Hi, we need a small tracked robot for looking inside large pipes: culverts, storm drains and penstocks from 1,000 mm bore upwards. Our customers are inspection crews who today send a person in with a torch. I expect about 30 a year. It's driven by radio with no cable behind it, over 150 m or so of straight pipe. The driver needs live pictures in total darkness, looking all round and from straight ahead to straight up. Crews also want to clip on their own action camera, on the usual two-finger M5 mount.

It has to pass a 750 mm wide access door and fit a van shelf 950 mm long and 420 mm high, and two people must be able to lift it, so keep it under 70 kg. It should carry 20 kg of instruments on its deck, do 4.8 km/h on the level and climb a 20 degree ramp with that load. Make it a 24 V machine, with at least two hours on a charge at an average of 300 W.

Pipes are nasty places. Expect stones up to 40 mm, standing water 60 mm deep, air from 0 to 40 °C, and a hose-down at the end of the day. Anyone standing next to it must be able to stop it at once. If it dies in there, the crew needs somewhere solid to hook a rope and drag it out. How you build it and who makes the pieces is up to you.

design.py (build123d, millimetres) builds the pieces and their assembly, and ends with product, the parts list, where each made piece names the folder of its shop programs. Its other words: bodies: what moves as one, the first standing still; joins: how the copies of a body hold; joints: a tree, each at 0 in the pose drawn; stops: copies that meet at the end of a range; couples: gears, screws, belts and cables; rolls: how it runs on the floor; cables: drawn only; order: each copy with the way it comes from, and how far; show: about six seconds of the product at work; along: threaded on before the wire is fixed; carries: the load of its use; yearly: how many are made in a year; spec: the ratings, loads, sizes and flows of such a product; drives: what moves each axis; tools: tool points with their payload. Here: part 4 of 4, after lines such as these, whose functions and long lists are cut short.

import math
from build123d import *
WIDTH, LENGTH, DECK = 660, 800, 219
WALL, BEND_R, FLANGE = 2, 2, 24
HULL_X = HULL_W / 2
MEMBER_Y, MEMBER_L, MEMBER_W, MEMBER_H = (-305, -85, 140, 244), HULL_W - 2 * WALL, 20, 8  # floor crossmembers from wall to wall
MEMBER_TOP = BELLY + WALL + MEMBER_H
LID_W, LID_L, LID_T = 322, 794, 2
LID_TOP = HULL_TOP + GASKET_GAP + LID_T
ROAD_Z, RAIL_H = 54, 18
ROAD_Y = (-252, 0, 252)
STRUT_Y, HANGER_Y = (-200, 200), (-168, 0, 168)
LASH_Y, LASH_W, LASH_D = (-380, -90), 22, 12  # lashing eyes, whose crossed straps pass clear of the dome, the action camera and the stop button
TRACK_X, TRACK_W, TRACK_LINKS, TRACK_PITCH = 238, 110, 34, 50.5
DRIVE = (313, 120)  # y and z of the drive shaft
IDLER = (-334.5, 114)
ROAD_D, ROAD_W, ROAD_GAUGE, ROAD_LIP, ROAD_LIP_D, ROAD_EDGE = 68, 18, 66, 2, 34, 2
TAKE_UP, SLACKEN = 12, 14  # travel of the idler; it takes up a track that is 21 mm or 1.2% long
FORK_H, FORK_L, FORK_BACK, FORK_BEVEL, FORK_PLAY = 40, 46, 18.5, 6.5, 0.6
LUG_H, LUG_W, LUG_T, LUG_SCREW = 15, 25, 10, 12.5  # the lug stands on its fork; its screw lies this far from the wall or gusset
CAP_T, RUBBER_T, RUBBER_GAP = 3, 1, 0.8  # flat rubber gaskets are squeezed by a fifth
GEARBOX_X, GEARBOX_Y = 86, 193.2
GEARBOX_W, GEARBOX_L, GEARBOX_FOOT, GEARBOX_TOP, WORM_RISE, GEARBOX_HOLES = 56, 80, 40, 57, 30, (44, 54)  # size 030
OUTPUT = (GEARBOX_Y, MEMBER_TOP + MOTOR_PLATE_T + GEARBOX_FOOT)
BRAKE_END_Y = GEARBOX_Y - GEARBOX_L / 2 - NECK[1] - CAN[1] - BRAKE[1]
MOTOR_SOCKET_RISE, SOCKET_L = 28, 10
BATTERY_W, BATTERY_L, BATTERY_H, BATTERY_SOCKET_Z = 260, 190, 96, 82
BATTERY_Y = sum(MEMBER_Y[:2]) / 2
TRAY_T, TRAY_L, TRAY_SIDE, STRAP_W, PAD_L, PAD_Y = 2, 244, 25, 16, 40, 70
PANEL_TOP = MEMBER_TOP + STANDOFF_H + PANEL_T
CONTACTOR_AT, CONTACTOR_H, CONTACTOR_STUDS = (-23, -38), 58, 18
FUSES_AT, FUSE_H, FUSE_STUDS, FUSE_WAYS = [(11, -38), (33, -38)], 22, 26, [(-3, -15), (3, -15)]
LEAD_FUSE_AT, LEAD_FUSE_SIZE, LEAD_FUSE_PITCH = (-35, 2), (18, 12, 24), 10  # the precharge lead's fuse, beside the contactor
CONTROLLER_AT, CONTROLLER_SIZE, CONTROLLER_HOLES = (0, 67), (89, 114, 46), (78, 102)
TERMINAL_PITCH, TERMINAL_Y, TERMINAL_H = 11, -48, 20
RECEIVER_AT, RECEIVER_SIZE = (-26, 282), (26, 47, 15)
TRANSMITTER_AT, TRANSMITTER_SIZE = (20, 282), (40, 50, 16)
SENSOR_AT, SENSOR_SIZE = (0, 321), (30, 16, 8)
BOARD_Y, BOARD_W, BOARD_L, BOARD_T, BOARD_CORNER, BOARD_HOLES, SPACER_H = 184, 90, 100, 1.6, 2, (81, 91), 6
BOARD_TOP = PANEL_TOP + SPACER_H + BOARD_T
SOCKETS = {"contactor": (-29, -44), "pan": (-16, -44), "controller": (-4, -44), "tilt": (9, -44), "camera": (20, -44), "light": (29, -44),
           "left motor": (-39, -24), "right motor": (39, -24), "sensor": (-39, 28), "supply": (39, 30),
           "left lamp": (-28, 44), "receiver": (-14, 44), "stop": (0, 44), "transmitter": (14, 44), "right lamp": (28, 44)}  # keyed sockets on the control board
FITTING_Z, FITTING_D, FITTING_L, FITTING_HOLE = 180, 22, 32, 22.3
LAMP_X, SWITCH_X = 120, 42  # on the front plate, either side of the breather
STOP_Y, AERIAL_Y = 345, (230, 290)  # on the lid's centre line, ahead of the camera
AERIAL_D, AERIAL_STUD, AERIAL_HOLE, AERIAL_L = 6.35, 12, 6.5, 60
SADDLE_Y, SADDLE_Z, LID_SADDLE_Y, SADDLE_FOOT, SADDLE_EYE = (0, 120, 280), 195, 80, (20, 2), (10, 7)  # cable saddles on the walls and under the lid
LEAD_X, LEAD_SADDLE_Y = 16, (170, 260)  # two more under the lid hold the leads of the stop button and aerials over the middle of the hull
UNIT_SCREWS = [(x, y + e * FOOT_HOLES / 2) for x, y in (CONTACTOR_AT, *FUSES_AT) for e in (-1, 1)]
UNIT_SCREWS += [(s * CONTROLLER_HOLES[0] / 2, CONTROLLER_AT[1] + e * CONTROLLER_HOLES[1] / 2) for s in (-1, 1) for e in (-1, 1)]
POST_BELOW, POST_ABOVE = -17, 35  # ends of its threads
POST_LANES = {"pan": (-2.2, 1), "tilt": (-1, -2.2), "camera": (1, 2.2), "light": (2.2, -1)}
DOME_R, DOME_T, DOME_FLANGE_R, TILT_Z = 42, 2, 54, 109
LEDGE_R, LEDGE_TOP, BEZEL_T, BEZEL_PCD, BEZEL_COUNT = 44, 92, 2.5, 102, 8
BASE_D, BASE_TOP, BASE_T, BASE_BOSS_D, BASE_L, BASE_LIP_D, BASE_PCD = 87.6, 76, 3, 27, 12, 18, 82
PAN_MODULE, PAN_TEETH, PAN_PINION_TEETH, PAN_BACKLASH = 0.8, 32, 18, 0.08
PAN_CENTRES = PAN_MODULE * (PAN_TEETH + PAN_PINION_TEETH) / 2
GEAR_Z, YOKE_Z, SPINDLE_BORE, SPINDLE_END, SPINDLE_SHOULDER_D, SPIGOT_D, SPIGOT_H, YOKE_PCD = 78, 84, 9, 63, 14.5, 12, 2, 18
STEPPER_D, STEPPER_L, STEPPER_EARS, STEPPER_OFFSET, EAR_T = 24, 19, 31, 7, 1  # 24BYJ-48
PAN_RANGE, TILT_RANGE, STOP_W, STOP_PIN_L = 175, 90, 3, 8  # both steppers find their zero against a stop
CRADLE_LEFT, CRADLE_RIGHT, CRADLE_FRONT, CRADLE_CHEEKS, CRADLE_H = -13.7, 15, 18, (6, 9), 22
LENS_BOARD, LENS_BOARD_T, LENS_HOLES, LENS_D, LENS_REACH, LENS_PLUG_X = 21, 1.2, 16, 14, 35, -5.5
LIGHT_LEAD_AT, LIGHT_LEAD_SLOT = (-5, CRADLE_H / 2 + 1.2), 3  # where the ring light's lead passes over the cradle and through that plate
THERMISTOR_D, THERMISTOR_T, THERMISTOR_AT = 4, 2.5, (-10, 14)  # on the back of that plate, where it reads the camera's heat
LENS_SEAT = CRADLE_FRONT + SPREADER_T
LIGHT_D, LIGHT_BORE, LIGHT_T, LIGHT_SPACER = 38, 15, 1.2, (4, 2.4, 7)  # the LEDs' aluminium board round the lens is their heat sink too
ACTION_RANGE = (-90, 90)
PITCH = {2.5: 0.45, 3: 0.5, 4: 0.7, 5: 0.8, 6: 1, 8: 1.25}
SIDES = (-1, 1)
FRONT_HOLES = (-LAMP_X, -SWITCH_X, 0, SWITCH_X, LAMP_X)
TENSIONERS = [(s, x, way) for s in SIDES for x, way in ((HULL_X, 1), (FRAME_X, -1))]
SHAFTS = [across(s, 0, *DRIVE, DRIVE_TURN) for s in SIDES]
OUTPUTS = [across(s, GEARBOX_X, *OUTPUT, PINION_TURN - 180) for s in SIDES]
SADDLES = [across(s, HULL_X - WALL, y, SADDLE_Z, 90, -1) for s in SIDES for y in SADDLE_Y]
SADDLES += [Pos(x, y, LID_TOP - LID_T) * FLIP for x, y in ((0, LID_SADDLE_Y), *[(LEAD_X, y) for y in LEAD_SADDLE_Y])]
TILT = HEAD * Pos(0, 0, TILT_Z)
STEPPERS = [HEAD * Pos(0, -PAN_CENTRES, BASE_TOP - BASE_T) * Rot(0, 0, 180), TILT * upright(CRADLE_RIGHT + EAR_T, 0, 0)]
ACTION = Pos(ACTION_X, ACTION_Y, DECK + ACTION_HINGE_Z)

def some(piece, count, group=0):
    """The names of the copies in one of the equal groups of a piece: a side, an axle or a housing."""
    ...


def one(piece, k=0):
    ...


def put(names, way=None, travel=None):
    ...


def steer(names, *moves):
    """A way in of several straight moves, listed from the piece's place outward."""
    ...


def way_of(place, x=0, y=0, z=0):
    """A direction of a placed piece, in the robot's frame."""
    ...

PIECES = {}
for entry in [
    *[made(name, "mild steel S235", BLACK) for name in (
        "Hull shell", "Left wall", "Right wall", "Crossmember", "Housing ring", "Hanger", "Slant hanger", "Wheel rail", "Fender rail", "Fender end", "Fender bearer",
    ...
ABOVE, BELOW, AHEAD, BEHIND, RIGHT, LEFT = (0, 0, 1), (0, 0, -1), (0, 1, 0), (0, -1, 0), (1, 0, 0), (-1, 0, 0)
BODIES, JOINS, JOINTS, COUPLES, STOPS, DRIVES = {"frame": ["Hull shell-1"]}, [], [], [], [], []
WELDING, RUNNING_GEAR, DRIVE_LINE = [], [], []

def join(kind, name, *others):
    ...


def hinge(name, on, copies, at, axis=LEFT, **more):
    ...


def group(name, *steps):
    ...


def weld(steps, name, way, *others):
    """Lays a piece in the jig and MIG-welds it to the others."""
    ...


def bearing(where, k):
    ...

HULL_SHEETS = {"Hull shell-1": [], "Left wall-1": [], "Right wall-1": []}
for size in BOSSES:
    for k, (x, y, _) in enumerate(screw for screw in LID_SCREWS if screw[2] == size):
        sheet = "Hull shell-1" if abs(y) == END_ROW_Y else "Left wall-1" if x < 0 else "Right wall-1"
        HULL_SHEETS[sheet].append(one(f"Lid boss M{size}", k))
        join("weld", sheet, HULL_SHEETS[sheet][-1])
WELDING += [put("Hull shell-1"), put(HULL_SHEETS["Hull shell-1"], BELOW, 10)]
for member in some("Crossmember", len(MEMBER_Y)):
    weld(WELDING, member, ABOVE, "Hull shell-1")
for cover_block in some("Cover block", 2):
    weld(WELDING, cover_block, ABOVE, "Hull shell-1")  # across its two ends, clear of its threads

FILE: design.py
for k, (s, side) in enumerate(zip(SIDES, ("left", "right"))):
    out, inward, wall = (s, 0, 0), (-s, 0, 0), f"{side.title()} wall-1"

    # Hull wall, fender and side frame; the jig's dummy axles, bolted through the drilled rails, hold their holes in line and set the axles' seats.
    inner_rail, outer_rail = some("Wheel rail", 2, k)
    top_rails, ends, posts, slants = (some(piece, 2, k) for piece in ("Fender rail", "Fender end", "Corner post", "Slant"))
    gussets, forks, lugs = [one("Idler gusset", k), one("Drive gusset", k)], some("Tension fork", 2, k), some("Tension lug", 2, k)
    hangers = some("Hanger", len(HANGER_Y), k) + some("Slant hanger", 2, k)
    # The wall gets its ring and hangers as a loose panel, and then lies flat on the mill, inner face up, for the ring's bore and threads.
    panel = [put(wall), put(HULL_SHEETS[wall], BELOW, 10)]
    for name in (one("Housing ring", k), *hangers):
        weld(panel, name, out, wall)
    WELDING += [group(f"{side} wall", *panel), put(f"@{side} wall", out, 40)]
    join("weld", wall, "Hull shell-1", *some("Crossmember", len(MEMBER_Y)))
    # Each lug is welded to its fork and tapped in the vise; the fork is then welded on along its two long edges, 20 mm from the thread.
    tensioners = []
    for fork, lug, base, way, where in zip(forks, lugs, (wall, gussets[0]), (out, inward), ("inner", "outer")):
        steps = [put(fork)]
        weld(steps, lug, way, fork)
        join("weld", fork, base)
        tensioners.append([group(f"{side} {where} tensioner", *steps), put(f"@{side} {where} tensioner", way, 30)])
    WELDING += tensioners[0]
    weld(WELDING, inner_rail, BELOW, *hangers)
    for name in some("Axle seat", len(ROAD_Y), 2 * k):
        weld(WELDING, name, out, inner_rail)
    frame = [put(top_rails[0])]
    for name in (*ends, one("Fender bearer", k)):
        weld(frame, name, out, top_rails[0])
    weld(frame, top_rails[1], out, *ends, one("Fender bearer", k))
    weld(frame, one("Fender", k), ABOVE, *top_rails, *ends)
    for name in some("Lashing eye", len(LASH_Y), k):
        weld(frame, name, out, top_rails[1])
    for name in (*posts, *some("Strut", 2, k)):
        weld(frame, name, BELOW, top_rails[1])
    for slant, post in zip(slants, posts):
        weld(frame, slant, BELOW, post)
    weld(frame, outer_rail, BELOW, *slants, *some("Strut", 2, k))
    for gusset, post, slant in zip(gussets, posts, slants):
        weld(frame, gusset, inward, post, slant, outer_rail, top_rails[1])
    for name in some("Axle seat", len(ROAD_Y), 2 * k + 1):
        weld(frame, name, inward, outer_rail)
    WELDING += [group(f"{side} frame", *frame, *tensioners[1]), put(f"@{side} frame", out, 40)]
    join("weld", top_rails[0], wall)
    for name in some("Corner blend", 2, k):
        weld(WELDING, name, ABOVE, top_rails[0])
    weld(WELDING, one("Guard post", k), AHEAD, "Hull shell-1")

    # Sprocket and drive shaft
    discs = [one("Sprocket", k), one("Sprocket", k + 2)]
    disc_screws = [[some(piece, 4, n) for piece in ("Sprocket washer", "Sprocket screw")] for n in (k, k + 2)]
    shaft, key_way = one("Drive shaft", k), way_of(SHAFTS[k], x=1)
    hinge(f"{side} sprocket", "frame", [
        discs[0], *sum(disc_screws[0], []), shaft, *[name for piece in ("Shaft bearing inner", "Shaft washer", "Shaft screw") for name in some(piece, 2, k)],
        *[one(piece, k) for piece in ("Drive hub", "Hub set screw", "Hub key", "Chain wheel key", "Chain wheel", "Chain spacer")]], (s * TRACK_X, *DRIVE))
    hinge(f"{side} gearbox output", "frame", [one(piece, k) for piece in ("Gearbox shaft", "Pinion key", "Chain pinion", "Pinion set screw")], (s * GEARBOX_X, *OUTPUT))
    COUPLES.append({"follows": f"{side} gearbox output", "drive": f"{side} sprocket", "between": [one("Chain pinion", k), one("Chain wheel", k)], "belt": one("Chain", k)})
    # 400 W at 3000 rpm is 1.27 N m; through 7.5:1 at 84% and 2:1 at 97% it gives 15.5 N m at 200 rpm, or 4.8 km/h.
    DRIVES.append({"joint": f"{side} sprocket", "by": [one("Gearbox", k), one("Gearbox shaft", k)], "rated": 15.5, "peak": 31, "speed": 1200, "brake": True})

    # Idler: its axle slides in the forks as two patch-locked set screws push it, and a third screw clamps its block.
    axle, clamp, tension = one("Idler axle", k), one("Idler clamp screw", k), f"{side} tension"
    push_screws = {f"{side} {where} tension screw": name for where, name in zip(("inner", "outer"), some("Tension screw", 2, k))}
    for (joint, name), (_, x, way) in zip(push_screws.items(), TENSIONERS[2 * k:]):
        BODIES[joint] = [name]
        JOINTS.append({"name": joint, "type": "screw", "on": "frame", "moves": joint, "at": [s * (x + way * LUG_SCREW), *IDLER], "axis": AHEAD, "pitch": PITCH[8],
                       "range": [-TAKE_UP * 360 / PITCH[8], (FORK_L + LUG_T) * 360 / PITCH[8]], "after": {tension: -TAKE_UP}, "comes_out": True})
    BODIES[tension] = [axle, clamp, *some("Idler bearing inner", 2, k), *[one(piece, k) for piece in ("Idler spacer", "Idler sleeve", "Axle block", "Block screw", "Idler clamp washer")]]
    JOINTS.append({"name": tension, "type": "slide", "on": "frame", "moves": tension, "at": [s * TRACK_X, *IDLER], "axis": AHEAD, "range": [-TAKE_UP, SLACKEN],
                   "after": {joint: SLACKEN * 360 / PITCH[8] for joint in push_screws}, "holds_by": [one("Idler clamp washer", k), gussets[0]]})
    STOPS += [{"joint": tension, "at": end, "between": [clamp, gussets[0]]} for end in (-TAKE_UP, SLACKEN)]
    hinge(f"{side} idler", tension, [discs[1], *sum(disc_screws[1], []), one("Idler hub", k), *some("Idler bearing outer", 2, k)], (s * TRACK_X, *IDLER))
    COUPLES.append({"follows": f"{side} idler", "drive": f"{side} sprocket", "between": discs[::-1], "belt": one("Track cord", k)})
    join("press", one("Idler hub", k), *some("Idler bearing outer", 2, k))

    # The wheels are built up and set in a fitting cradle, and the slack track is laid round them. The cradle lifts the pack into its bay
    # and slides it forward until the road axles stop in their seats; it holds the sprocket until the shaft is in.
    pack = [
        group(f"{side} sprocket", put(one("Drive hub", k)), put(discs[0], inward, 25), *[put(names, inward, 35) for names in disc_screws[0]]),
        group(f"{side} idler", put(one("Idler hub", k)), put(bearing("Idler", 2 * k), inward, 20), put(one("Idler spacer", k), out, 35), put(bearing("Idler", 2 * k + 1), out, 20),
              put(discs[1], inward, 35), *[put(names, inward, 35) for names in disc_screws[1]], put(axle, inward, 110), put(one("Idler sleeve", k), out, 70),
              put(one("Axle block", k), out, 10), put(one("Block screw", k), out, 30))]
    for station, y in enumerate(ROAD_Y):
        n, steps = k * len(ROAD_Y) + station, []
        for w, way, where in ((2 * n, inward, "inner"), (2 * n + 1, out, "outer")):
            name, wheel = f"{side} {where} road wheel {station + 1}", one("Road wheel", w)
            hinge(name, "frame", [wheel, one("Road bearing outer", w), one("Wheel circlip", w)], (s * TRACK_X + way[0] * ROAD_GAUGE / 2, y, ROAD_Z))
            leader = (f"{side} idler", discs[1]) if y < 0 else (f"{side} sprocket", discs[0])
            COUPLES.append({"follows": name, "drive": leader[0], "between": [wheel, leader[1]], "belt": one("Track", k)})
            join("press", wheel, one("Road bearing outer", w))
            steps += [group(name, put(wheel), put(bearing("Road", w), way, 20), put(one("Wheel circlip", w), way, 10)), put(f"@{name}", way, 65), put(one(f"{where.title()} sleeve", n), way, 50)]
        pack.append(group(f"{side} road axle {station + 1}", put(one("Road axle", n)), *steps))
    RUNNING_GEAR += [
        group(f"{side} track", *[step for built in pack for step in (built, put("@" + built["group"], BELOW, 20))],
              {"put": [one("Track", k), one("Track cord", k)], "in_place": "wound"}),
        steer(f"@{side} track", (0, -FORK_L, 0), (0, 0, -220)), put(some("Axle shim", 2 * len(ROAD_Y), k), BELOW, 25),
        put(some("Axle washer", len(ROAD_Y), k), inward, 10), put(some("Inner axle screw", len(ROAD_Y), k), inward, 35), put(some("Outer axle screw", len(ROAD_Y), k), out, 35)]

    # The drive shaft goes in from outside, through the hub and the inner housing. A screw in each end clamps an inner ring to its shoulder.
    for n, way in ((2 * k, inward), (2 * k + 1, out)):
        housing, back = one("Bearing housing", n), [-v for v in way]
        join("press", housing, one("Shaft seal", n))
        steps = [put(housing), put(bearing("Shaft", n), way, 30), put(one("Shaft seal", n), back, 12)]
        end_screw = [put(one("Shaft washer", n), way, 15), put(one("Shaft screw", n), way, 25)]
        if way is inward:
            RUNNING_GEAR += [
                group(f"housing {n}", *steps, put(one("Housing circlip", k), way, 12), put(one("Housing O-ring", k), back, 30)),
                steer(f"@housing {n}", (-s * 58, 0, 0), (0, 0, 140)), steer(some("Inner housing screw", 4, k), (-s * 40, 0, 0), (0, 0, 140)),
                group(f"{side} shaft", put(shaft), put(one("Hub key", k), key_way, 10)), put(f"@{side} shaft", out, 230),
                put(one("Chain spacer", k), way, 60), put(one("Chain wheel key", k), key_way, 10), put(one("Chain wheel", k), way, 35), *end_screw]
        else:
            RUNNING_GEAR += [group(f"housing {n}", *steps), put(f"@housing {n}", way, 45), *end_screw,
                             put(one("Cap gasket", k), way, 10), put(one("Housing cap", k), way, 10), put(some("Outer housing screw", 4, k), way, 20)]
    saddles = some("Cable saddle", len(SADDLE_Y), k)
    join("glue", wall, *saddles)  # their own adhesive pads
    RUNNING_GEAR += [
        steer(one("Hub set screw", k), [12 * v for v in key_way], (0, -55, 0), (s * 100, 0, 0)),
        steer(some("Tension screw", 2, k), (0, FORK_L + LUG_T / 2, 0), (s * 200, 0, 0)), put(one("Idler clamp washer", k), out, 15), put(clamp, out, 30),
        steer(saddles, (-s * 30, 0, 0), (0, 0, 40))]

    pinion_way, nuts = way_of(OUTPUTS[k], x=1), some("Gearbox nut", 4, k)
    DRIVE_LINE += [
        group(f"{side} gearmotor", put([one(piece, k) for piece in ("Gearbox", "Motor", "Gearbox shaft")]), put(one("Pinion key", k), pinion_way, 10),
              put(one("Chain pinion", k), out, 25), put(one("Pinion set screw", k), [-v for v in pinion_way], 8),
              put(nuts[:2], LEFT, 20), put(nuts[2:], RIGHT, 20), put(one("Motor plate", k), BELOW, 10), put(some("Gearbox screw", 4, k), BELOW, 20)),
        put(f"@{side} gearmotor", ABOVE, 150), put(some("Motor plate washer", 4, k), ABOVE, 10), put(some("Motor plate screw", 4, k), ABOVE, 20),
        {"put": [one("Chain", k)], "in_place": "wound"},  # closed by its joining link
        steer(f"{side.title()} chain cover-1", (0, 0, 26), (-s * 10, 0, 0), (0, 0, 120)), put(some("Cover screw", 2, k), ABOVE, 15)]
weld(WELDING, "Guard bar-1", AHEAD, *some("Guard post", 2))

# Camera head
hinge("pan", "frame", ["Pan spindle-1", "Pan circlip-1", *some("Pan bearing inner", 2), "Pan yoke-1", *some("Yoke screw", 2), "Grip screw-1", "Stepper shaft-2", "Dome liner-1"],
      (0, 0, LID_TOP + BASE_TOP), ABOVE, range=[-PAN_RANGE, PAN_RANGE])
hinge("pan pinion", "frame", ["Stepper shaft-1", "Pan pinion-1"], STEPPERS[0].position, ABOVE)
hinge("tilt", "pan", ["Tilt cradle-1", "Stepper-2", *some("Tilt stepper screw", 2), "Camera module-1", *some("Lens board screw", 2), "Tilt pivot-1", "Pivot spacer-1", "Pivot screw-1",
                      "Heat spreader-1", "Thermistor-1", *some("Light spacer", 2), "Ring light-1", "Lens hood-1"], TILT.position, RIGHT, range=[0, TILT_RANGE])
STOPS += [{"joint": "pan", "at": e * PAN_RANGE, "between": ["Pan yoke-1", "Stop pin-1"]} for e in SIDES]
STOPS.append({"joint": "tilt", "at": 0, "between": ["Tilt cradle-1", "Pan yoke-1"]})
COUPLES.append({"follows": "pan pinion", "drive": "pan", "ratio": -PAN_TEETH / PAN_PINION_TEETH, "between": ["Pan pinion-1", "Pan spindle-1"]})
DRIVES += [{"joint": "pan", "by": ["Stepper-1", "Stepper shaft-1"], "rated": 0.048, "peak": 0.056, "speed": 25},
           {"joint": "tilt", "by": ["Stepper shaft-2", "Stepper-2"], "rated": 0.029, "peak": 0.034, "speed": 30}]
join("glue", "Pan base-1", *some("Pan bearing outer", 2), "Stop pin-1")  # retaining compound
join("glue", "Pan spindle-1", *some("Pan bearing inner", 2))
join("glue", "Heat spreader-1", "Thermistor-1")  # thermal epoxy
join("press", "Stepper shaft-1", "Pan pinion-1")
join("press", "Camera module-1", "Lens hood-1")
join("press", "Camera post-1", "Post plug-1")
join("snap", "Dome liner-1", "Pan yoke-1")

hinge("action camera", "frame", ["Action camera-1", "Action screen-1", "Action lens-1", "Action knob-1", "Action fingers-1"], ACTION.position, RIGHT,
      range=list(ACTION_RANGE), holds_by=["Action fingers-1", "Action buckle-1"])
join("glue", "Action camera-1", "Action screen-1", "Action lens-1")  # bonded in by the camera's maker
join("glue", "Action foot-1", "Fender-2")  # its own adhesive pad

# Lid and electrics
join("weld", "Lid-1", "Lid doubler-1")
LID_SADDLES = some("Cable saddle", len(SADDLES))[2 * len(SADDLE_Y):]
join("glue", "Lid-1", *LID_SADDLES)  # their own adhesive pads
join("glue", "Battery-1", *some("Strap pad", 4))  # self-adhesive foam
join("glue", "Electronics plate-1", "Receiver-1", "Video transmitter-1", "Tilt sensor-1", "Precharge fuse-1")  # foam tape

ELECTRICS = [
    put("Battery tray-1", ABOVE, 150), put("Battery-1", ABOVE, 150), put(some("Strap pad", 4), ABOVE, 40),
    put(some("Battery strap", 2), ABOVE, 150), put(some("Strap screw", 4), ABOVE, 15),
    put(some("Panel gasket", len(FRONT_HOLES)), AHEAD, 10), put(["Breather-1", "Main switch-1", "Charge socket-1", *some("Lamp", 2)], AHEAD, 65),
    put(some("Panel nut", len(FRONT_HOLES)), BEHIND, 35), put(some("Plate standoff", 4), ABOVE, 10),
    group("electronics", put("Electronics plate-1"), put(["Contactor-1", "Main fuse-1", "Fuse block-1", "Motor controller-1"], ABOVE, 20),
          put(some("Unit screw", len(UNIT_SCREWS)), ABOVE, 15), put(some("Board spacer", 4), ABOVE, 10), put("Control board-1", ABOVE, 10), put(some("Board screw", 4), ABOVE, 15),
          put(["Receiver-1", "Video transmitter-1", "Tilt sensor-1", "Precharge fuse-1"], ABOVE, 10)),
    steer("@electronics", (0, 8, 0), (0, 0, 130)), put(some("Plate screw", 4), ABOVE, 15)]
PAN_AND_TILT = group(
    "pan and tilt", put("Pan base-1"), put("Stop pin-1", ABOVE, 10), put(bearing("Pan", 0), ABOVE, 15), put(bearing("Pan", 1), ABOVE, 10), put("Pan spindle-1", ABOVE, 20), put("Pan circlip-1", BELOW, 10),
    put(["Stepper-1", "Stepper shaft-1"], BELOW, 15), put(some("Pan stepper screw", 2), BELOW, 25), put("Pan pinion-1", ABOVE, 10),
    put("Pan yoke-1", ABOVE, 25), put(some("Yoke screw", 2), ABOVE, 35),
    group("tilt cradle", put("Tilt cradle-1"), put(["Stepper-2", "Stepper shaft-2"], RIGHT, 25), put(some("Tilt stepper screw", 2), RIGHT, 10),
          put("Heat spreader-1", AHEAD, 10), put("Thermistor-1", BEHIND, 10), put("Camera module-1", AHEAD, 10),
          put(some("Light spacer", 2), AHEAD, 20), put("Ring light-1", AHEAD, 12), put(some("Lens board screw", 2), AHEAD, 20)),
    steer("@tilt cradle", (-6, 0, 0), (0, 0, 40)), put("Pivot spacer-1", ABOVE, 30), put("Tilt pivot-1", LEFT, 15), put("Pivot screw-1", LEFT, 20),
    put("Grip screw-1", BEHIND, 12), put("Dome liner-1", ABOVE, 55), put("Lens hood-1", AHEAD, 10))
LID = [
    group("lid", put("Lid-1"), put("Lid doubler-1", BELOW, 10), put(LID_SADDLES, BELOW, 10),
          put([one("Panel gasket", len(FRONT_HOLES)), *some("Aerial gasket", 2)], ABOVE, 10),
          put(["Stop button-1", *some("Aerial", 2)], ABOVE, 40), put([one("Panel nut", len(FRONT_HOLES)), *some("Aerial nut", 2)], BELOW, 35),
          put("Post seal-1", ABOVE, 10), put("Camera post-1", ABOVE, 25), put("Post nut-1", BELOW, 15),
          put("Post O-ring-1", ABOVE, 20), put("Camera cup-1", ABOVE, 25), put("Disc spring-1", ABOVE, 90), put("Post nut-2", ABOVE, 90),
          PAN_AND_TILT, put("@pan and tilt", ABOVE, 55), put(some("Base screw", 3), ABOVE, 80), put("Post plug-1", BELOW, 12),
          put("Dome O-ring-1", ABOVE, 60), put("Dome-1", ABOVE, 60), put("Bezel-1", ABOVE, 60), put(some("Bezel screw", BEZEL_COUNT), ABOVE, 20)),
    put("Lid gasket-1", ABOVE, 10), put("@lid", ABOVE, 40), put(some("Lid washer", 8), ABOVE, 10), put(some("Lid cap screw", 8) + some("Lid button screw", 12), ABOVE, 15),
    put(["Action foot-1", "Action buckle-1"], ABOVE, 10),
    group("action camera", put(["Action camera-1", "Action screen-1", "Action lens-1", "Action knob-1"]), put("Action fingers-1", BELOW, 10)),
    put("@action camera", ABOVE, 20), put("Cap nut-1", LEFT, 10), put("Thumbscrew-1", RIGHT, 25)]


def cable(d, cores, colour, *points):
    """Straight runs between points, with bends of 3.5 diameters' radius. A body's name among the points carries those that follow it."""
    body, route = "frame", []
    for point in points:
        if isinstance(point, str):
            body = point
        else:
            route.append((body, Vector(point)))
    ways = [(b - a).normalized() for (_, a), (_, b) in zip(route, route[1:])]
    through = [(*route[0], ways[0])]
    for (body, corner), before, after in zip(route[1:], ways, ways[1:]):
        setback = 3.5 * d * math.tan(math.radians(before.get_angle(after)) / 2)
        through += [(body, corner - before * setback, before), (body, corner + after * setback, after)][:1 + (setback > 0.1)]
    through.append((*route[-1], ways[-1]))
    return {"d": d, "cores": cores, "finish": f"{colour} rubber", "through": [[body, [round(v, 2) for v in at], [round(v, 3) for v in way]] for body, at, way in through]}


def down_to(end, z):
    """The last two points of a cable that comes along at this height and drops onto its end."""
    return (*end[:2], z), end


def up_from(start, z):
    return down_to(start, z)[::-1]


def socket(name, pin=0):
    return SOCKETS[name][0], BOARD_Y + SOCKETS[name][1] + 4 * pin, BOARD_TOP


def stud(at, apart, height, end):
    return at[0], at[1] + end * apart / 2, PANEL_TOP + height


def terminal(n):
    """The controller's terminals from the left: two for the left motor, plus, minus, two for the right motor."""
    return (n - 2.5) * TERMINAL_PITCH, CONTROLLER_AT[1] + TERMINAL_Y, PANEL_TOP + TERMINAL_H


def battery_pin(x):
    return x, BATTERY_Y + BATTERY_L / 2 + SOCKET_L, BATTERY_Z


def fitting(x, lead):
    """From the back of a fitting in the front plate, straight back for this far."""
    return [(x, LENGTH / 2 + RUBBER_GAP - FITTING_L - k * lead, FITTING_Z) for k in (0, 1)]


def case_socket(at, size):
    return at[0], at[1] + 4 - size[1] / 2, PANEL_TOP + size[2]


def motor_pin(side, x, lead):
    """From a motor's socket, straight back for this far."""
    return [(side * (GEARBOX_X + x), BRAKE_END_Y - SOCKET_L - k * lead, LOOM_Z) for k in (0, 1)]


def up_the_post(name, lane):
    """From a socket forward and back in a service loop, then along a lane of the lid's saddle and up the camera's post."""
    loop_x, (low_z, high_z), (x, y) = LOOP_X + 1.5 * lane, LOOP_Z, POST_LANES[name]
    return (*up_from(socket(name), low_z), (loop_x, BOARD_Y + 20, low_z), (loop_x, LOOP_Y, low_z), (loop_x, LOOP_Y, high_z), (loop_x, BOARD_Y, high_z),
            (lane, LID_SADDLE_Y + 25, EYE_Z), (lane, LID_SADDLE_Y - 20, EYE_Z), (lane, 25, LOOM_Z), (x, y, LOOM_Z), (x, y, LID_TOP + POST_ABOVE))


def under_the_lid(start, dip, lane, y0, y1):
    """Down from a fitting in the lid and up again, then back along a lane of the lid's saddles from y0 to y1, where its service loop begins."""
    return *up_from(start, start[2] - dip), (0, start[1] - 1.5 * dip, start[2] - dip), *[(LEAD_X + lane, y, EYE_Z) for y in (y0, y1)]


def along_wall(side, lane, y0, y1):
    """Through the saddles on a wall, in one of their three lanes."""
    off_wall, rise = ((4.5, -2.5), (3.8, 2.5), (7.2, 2.5))[lane]
    return [(side * (HULL_X - WALL - off_wall), y, SADDLE_Z + rise) for y in (y0, y1)]

def to_the_front(start, side, lane, y, x):
    """Up from start, across to a wall, along it as far as y, and in to the fitting at x."""
    run = along_wall(side, lane, start[1], y)
    return *up_from(start, run[0][2]), *run, (x, y, FITTING_Z), fitting(x, 0)[0]


BATTERY_Z, LOOM_Z = MEMBER_TOP + TRAY_T + BATTERY_SOCKET_Z, OUTPUT[1] + WORM_RISE + MOTOR_SOCKET_RISE
SIGNAL_Z, LAMP_LEAD_Z, COIL_Z, ARCH_Z = 135, 145, 155, 181  # heights at which the other cables cross the hull
# The lid's leads are long enough to lay it on a fender. Their loops lie lengthwise between the gearboxes, 90 mm or more from the covered chains
LOOP_X, LOOP_Y, LOOP_Z = -28, 315, (163, 201)
STOP_LOOP_X, STOP_LOOP_Y, STOP_LOOP_Z, STOP_LANE = 10, (108, 290), (180, 148), 2.6
AERIAL_LOOPS, AERIAL_LOOP_Y, AERIAL_LANES = ((-13, 182), (30, 189)), (120, 342), (-3.6, -0.9)  # x and z of each one's way forward
EYE_Z = LID_TOP - LID_T - SADDLE_FOOT[1] - SADDLE_EYE[1] / 2
MAIN_FUSE, BLOCK_FEED = [stud(FUSES_AT[0], FUSE_STUDS, FUSE_H, e) for e in SIDES], stud(FUSES_AT[1], FUSE_STUDS, FUSE_H, 1)
CHARGE_FUSE, BOARD_FUSE = [(FUSES_AT[1][0] + x, FUSES_AT[1][1] + y, PANEL_TOP + FUSE_H) for x, y in FUSE_WAYS]
CONTACTOR = [stud(CONTACTOR_AT, CONTACTOR_STUDS, CONTACTOR_H, e) for e in SIDES]
LEAD_FUSE = [(LEAD_FUSE_AT[0] + s * LEAD_FUSE_PITCH / 2, LEAD_FUSE_AT[1], PANEL_TOP + LEAD_FUSE_SIZE[2]) for s in SIDES]
COIL = (CONTACTOR_AT[0], CONTACTOR_AT[1] + 24, PANEL_TOP + 25)
AXIS_Z, SPINDLE_Z = LID_TOP + TILT_Z, LID_TOP + SPINDLE_END
PAN_LEAD = (-PAN_CENTRES - STEPPER_OFFSET - STEPPER_D / 2 - 1.5, LID_TOP + BASE_TOP - 14)
TILT_LEAD_Z = AXIS_Z + STEPPER_OFFSET + STEPPER_D / 2 + 1.5
LIGHT_LEAD_X, LIGHT_LEAD_Z = LIGHT_LEAD_AT[0], AXIS_Z + LIGHT_LEAD_AT[1]

# Rails
#   Drive, 25.6 V, 42 A running and 84 A for seconds: battery (90 A), 60 A main fuse, contactor, motor controller; 6 mm2.
#   Board, 25.6 V, 1.8 A: main fuse, the block's 3 A fuse, main switch, control board; 1 mm2, in a JST VH plug.
#   Charge, 29 V, 10 A: charge socket, the block's 15 A fuse, main fuse, battery; 1.5 mm2.
#   Safe, 25.6 V, 1 A: the board's rail through the stop button. It feeds the contactor's coil, both brakes and the precharge, so the button cuts the drives and sets the brakes.
#     The button's second contact holds input D8 at ground. If that opens, or the two contacts disagree, the microcontroller drops contactor and brakes too.
#     The lead's screen is grounded, so a cut or crushed lead blows the 3 A fuse.
#   Precharge, 1.3 A at first: from the safe rail through F1, Q6, R11 and D5 to the contactor's output stud, by a lead of 0.25 mm2. Q6 is on for 1 s at most (D7, through Q5).
#     The drive rail feeds that lead once the contactor has closed, so it has a 2 A fuse at the stud, on a short tail of 1.5 mm2.
#     The contactor closes once the controller's side (A6) is within 2 V of the safe rail (A7); a bus that is live before Q6 turns on shows a welded contact.
#     Into a short, R11 takes 38 J of the 250 J that it bears, and the robot reports the fault; if Q6 stays on, the 0.2 A resettable fuse F1 trips within 3 s.
#   12 V, 1 A: converter U2, for the microcontroller, the steppers, the camera and the video transmitter.
#   5 V, 1 A: converter U1, for the stepper drivers' logic, the encoders, the receiver and the tilt sensor.
# Loads and inputs
#   Track motors, 21 A running and limited to 42 A: one 60 A channel of the controller each, two leads of 4 mm2.
#   Brakes (Q2) and encoders (D2 to D5): one six-core cable to each motor.
#   Contactor coil (Q1), lamps (Q3): a two-core cable each. Stop button (A7 and D8): four cores and a screen.
#   Ring light (Q4, switched and dimmed by itself from D6) and the camera's thermistor (A2): one four-core cable. The light is dimmed from 80 C and is off at 85 C.
#   Pan and tilt steppers (U3, U4, their phases from U5), camera and ring light: four cables up the post, with PicoBlade plugs that pass its bore and the spindle's;
#     three of them go on through the pan spindle, where they twist.
#   Receiver (RX for commands; TX sends back distance, pitch and roll, camera angles, battery voltage and stop state to the handset): a four-core cable.
#   Motor controller (A3; it stops after 1 s without a command), tilt sensor (I2C), transmitter (composite video): a cable each, and a coaxial lead to each aerial.
CABLES = [
    cable(5, 1, "red", battery_pin(MAIN_FUSE[0][0]), *down_to(MAIN_FUSE[0], BATTERY_Z)),
    cable(5, 1, "red", *up_from(MAIN_FUSE[1], ARCH_Z), *down_to(CONTACTOR[0], ARCH_Z)),
    cable(5, 1, "red", *up_from(CONTACTOR[1], ARCH_Z), *down_to(terminal(2), ARCH_Z)),
    cable(5, 1, "black", battery_pin(0), *down_to(terminal(3), BATTERY_Z)),
    cable(3, 1, "red", *up_from(MAIN_FUSE[1], SIGNAL_Z + 2), *down_to(BLOCK_FEED, SIGNAL_Z + 2)),
    cable(3, 1, "red", *to_the_front(CHARGE_FUSE, -1, 2, 326, 3 - SWITCH_X)),
    cable(3, 1, "black", battery_pin(-17), *to_the_front((-17, -66, BATTERY_Z), -1, 1, 333, -3 - SWITCH_X)),
    cable(2.5, 1, "red", *to_the_front(BOARD_FUSE, 1, 1, 333, SWITCH_X + 4)),
    cable(2.5, 1, "red", *fitting(SWITCH_X - 3, 20)[:1], *down_to(socket("supply", 0.5), FITTING_Z)),
    cable(2.5, 1, "black", battery_pin(21), (21, BOARD_Y, BATTERY_Z), *down_to(socket("supply", -0.5), BATTERY_Z)),
    cable(3, 2, "grey", COIL, (COIL[0], -2, COIL[2]), (COIL[0], -2, COIL_Z), (-37, 20, COIL_Z), *down_to(socket("contactor"), COIL_Z)),
    cable(3, 1, "red", *up_from(CONTACTOR[1], BATTERY_Z), *down_to(LEAD_FUSE[1], BATTERY_Z)),
    cable(1.6, 1, "red", *up_from(LEAD_FUSE[0], COIL_Z + 3), (-37, 30, COIL_Z + 3), *down_to(socket("contactor"), COIL_Z + 3)),
    cable(3, 2, "grey", *up_from((-3, CONTROLLER_AT[1] - TERMINAL_Y, PANEL_TOP + TERMINAL_H - 6), SIGNAL_Z), *down_to(socket("controller"), SIGNAL_Z)),
    cable(4, 4, "yellow", *under_the_lid((0, STOP_Y, LID_TOP + RUBBER_GAP - FITTING_L), 16, STOP_LANE, LEAD_SADDLE_Y[1] + 15, STOP_LOOP_Y[0]),
          (LEAD_X + STOP_LANE, STOP_LOOP_Y[0], STOP_LOOP_Z[0]), *[(STOP_LOOP_X, STOP_LOOP_Y[1], z) for z in STOP_LOOP_Z], *down_to(socket("stop"), STOP_LOOP_Z[1])),
    cable(3, 4, "grey", *up_from(case_socket(RECEIVER_AT, RECEIVER_SIZE), SIGNAL_Z), *down_to(socket("receiver"), SIGNAL_Z)),
    cable(3, 3, "grey", *up_from(case_socket(TRANSMITTER_AT, TRANSMITTER_SIZE), SIGNAL_Z), *down_to(socket("transmitter"), SIGNAL_Z)),
    cable(3, 4, "grey", *up_from(case_socket(SENSOR_AT, SENSOR_SIZE), COIL_Z), *down_to(socket("sensor"), COIL_Z)),
    cable(2, 5, "grey", *up_the_post("pan", -3.6), (*POST_LANES["pan"], PAN_LEAD[1] - 10), (-15, -12, PAN_LEAD[1] - 4), (-15, *PAN_LEAD), (-6, *PAN_LEAD)),
    cable(2, 5, "grey", *up_the_post("tilt", -1.2), "pan", (*POST_LANES["tilt"], SPINDLE_Z), (*POST_LANES["tilt"], AXIS_Z - 15), (-1, -22, AXIS_Z - 15),
          "tilt", (-9, -24, AXIS_Z + 8), (-9, -3, TILT_LEAD_Z), (CRADLE_RIGHT + EAR_T + 2 - STEPPER_L, -3, TILT_LEAD_Z)),
    cable(2, 3, "black", *up_the_post("camera", 1.2), "pan", (*POST_LANES["camera"], SPINDLE_Z), (*POST_LANES["camera"], AXIS_Z - 12), (LENS_PLUG_X - 2, -16, AXIS_Z - 17),
          "tilt", (LENS_PLUG_X, -15, AXIS_Z), (LENS_PLUG_X, LENS_SEAT - 3, AXIS_Z)),
    cable(2, 4, "white", *up_the_post("light", 3.6), "pan", (*POST_LANES["light"], SPINDLE_Z), (*POST_LANES["light"], AXIS_Z - 15), (3, -19, AXIS_Z - 15),
          "tilt", (LIGHT_LEAD_X, -19, LIGHT_LEAD_Z), (LIGHT_LEAD_X, LENS_SEAT + LENS_BOARD_T + LIGHT_SPACER[2], LIGHT_LEAD_Z)),
    cable(1.2, 2, "white", "tilt", (LIGHT_LEAD_X, 0, LIGHT_LEAD_Z), (THERMISTOR_AT[0], CRADLE_FRONT - THERMISTOR_T, AXIS_Z + THERMISTOR_AT[1])),  # two of the light lead's cores
]
for s, side, pins in zip(SIDES, ("left", "right"), ((0, 1), (5, 4))):
    for n, pin in enumerate(pins):
        leads = motor_pin(s, 6 * n - 8, 16 + 6 * n)
        CABLES.append(cable(4.2, 1, ("red", "blue")[n], *leads, (s * (46 - 6 * n), *leads[1][1:]), (s * (46 - 6 * n), -15, LOOM_Z), *down_to(terminal(pin), LOOM_Z)))
    leads = motor_pin(s, 8, 20)
    run = along_wall(s, 0, leads[1][1], socket(f"{side} motor")[1])
    CABLES += [
        cable(4.5, 6, "grey", *leads, *run, *down_to(socket(f"{side} motor"), run[1][2])),
        cable(3, 2, "grey", *fitting(s * LAMP_X, 25), *down_to(socket(f"{side} lamp"), LAMP_LEAD_Z))]
for s, at, size, y, lane, (loop_x, loop_z) in zip(SIDES, (RECEIVER_AT, TRANSMITTER_AT), (RECEIVER_SIZE, TRANSMITTER_SIZE), AERIAL_Y, AERIAL_LANES, AERIAL_LOOPS):
    edge, (rear, front) = (s * 28, at[1] + size[1] / 2, PANEL_TOP + 6), AERIAL_LOOP_Y
    CABLES.append(cable(2.5, 2, "black", *under_the_lid((0, y, LID_TOP + RUBBER_GAP - AERIAL_STUD), 10, lane, y - 48, rear),
                        (LEAD_X + lane, rear, LOOM_Z), (loop_x, rear + 50, loop_z), (loop_x, front, loop_z), (edge[0], front, edge[2]), edge))

product = {
    "name": "Tracked pipe inspection robot",
    "yearly": 30,
    "pieces": PIECES,
    "bodies": BODIES,
    "joins": JOINS,
    "joints": JOINTS,
    "couples": COUPLES,
    "stops": STOPS,
    "drives": DRIVES,
    "rolls": {"along": AHEAD, "wheels": [["left sprocket", "Sprocket-1"], ["right sprocket", "Sprocket-2"]]},
    "tools": [{"on": "Lid-1", "at": [0, BATTERY_Y, LID_TOP], "payload_kg": 20}, {"on": "Camera module-1", "at": [0, LENS_REACH, LID_TOP + TILT_Z], "payload_kg": 0}],
    "carries": [{"on": ["Lid-1"], "newtons": 200}],
    "cables": CABLES,
    "order": WELDING + RUNNING_GEAR + DRIVE_LINE + ELECTRICS + LID,
    "show": [
        {"move": {"roll": 450}, "seconds": 1.5},
        {"move": {"pan": 150, "tilt": 30}, "seconds": 1.2},
        {"move": {"pan": -150, "tilt": 90}, "seconds": 1.8},
        {"move": {"roll": 0, "pan": 0, "tilt": 0}, "seconds": 1.8}],
    "spec": {"grams": 55000, "size": [WIDTH, None, None], "volts": 24, "watts": 300, "run_hours": 2},
}
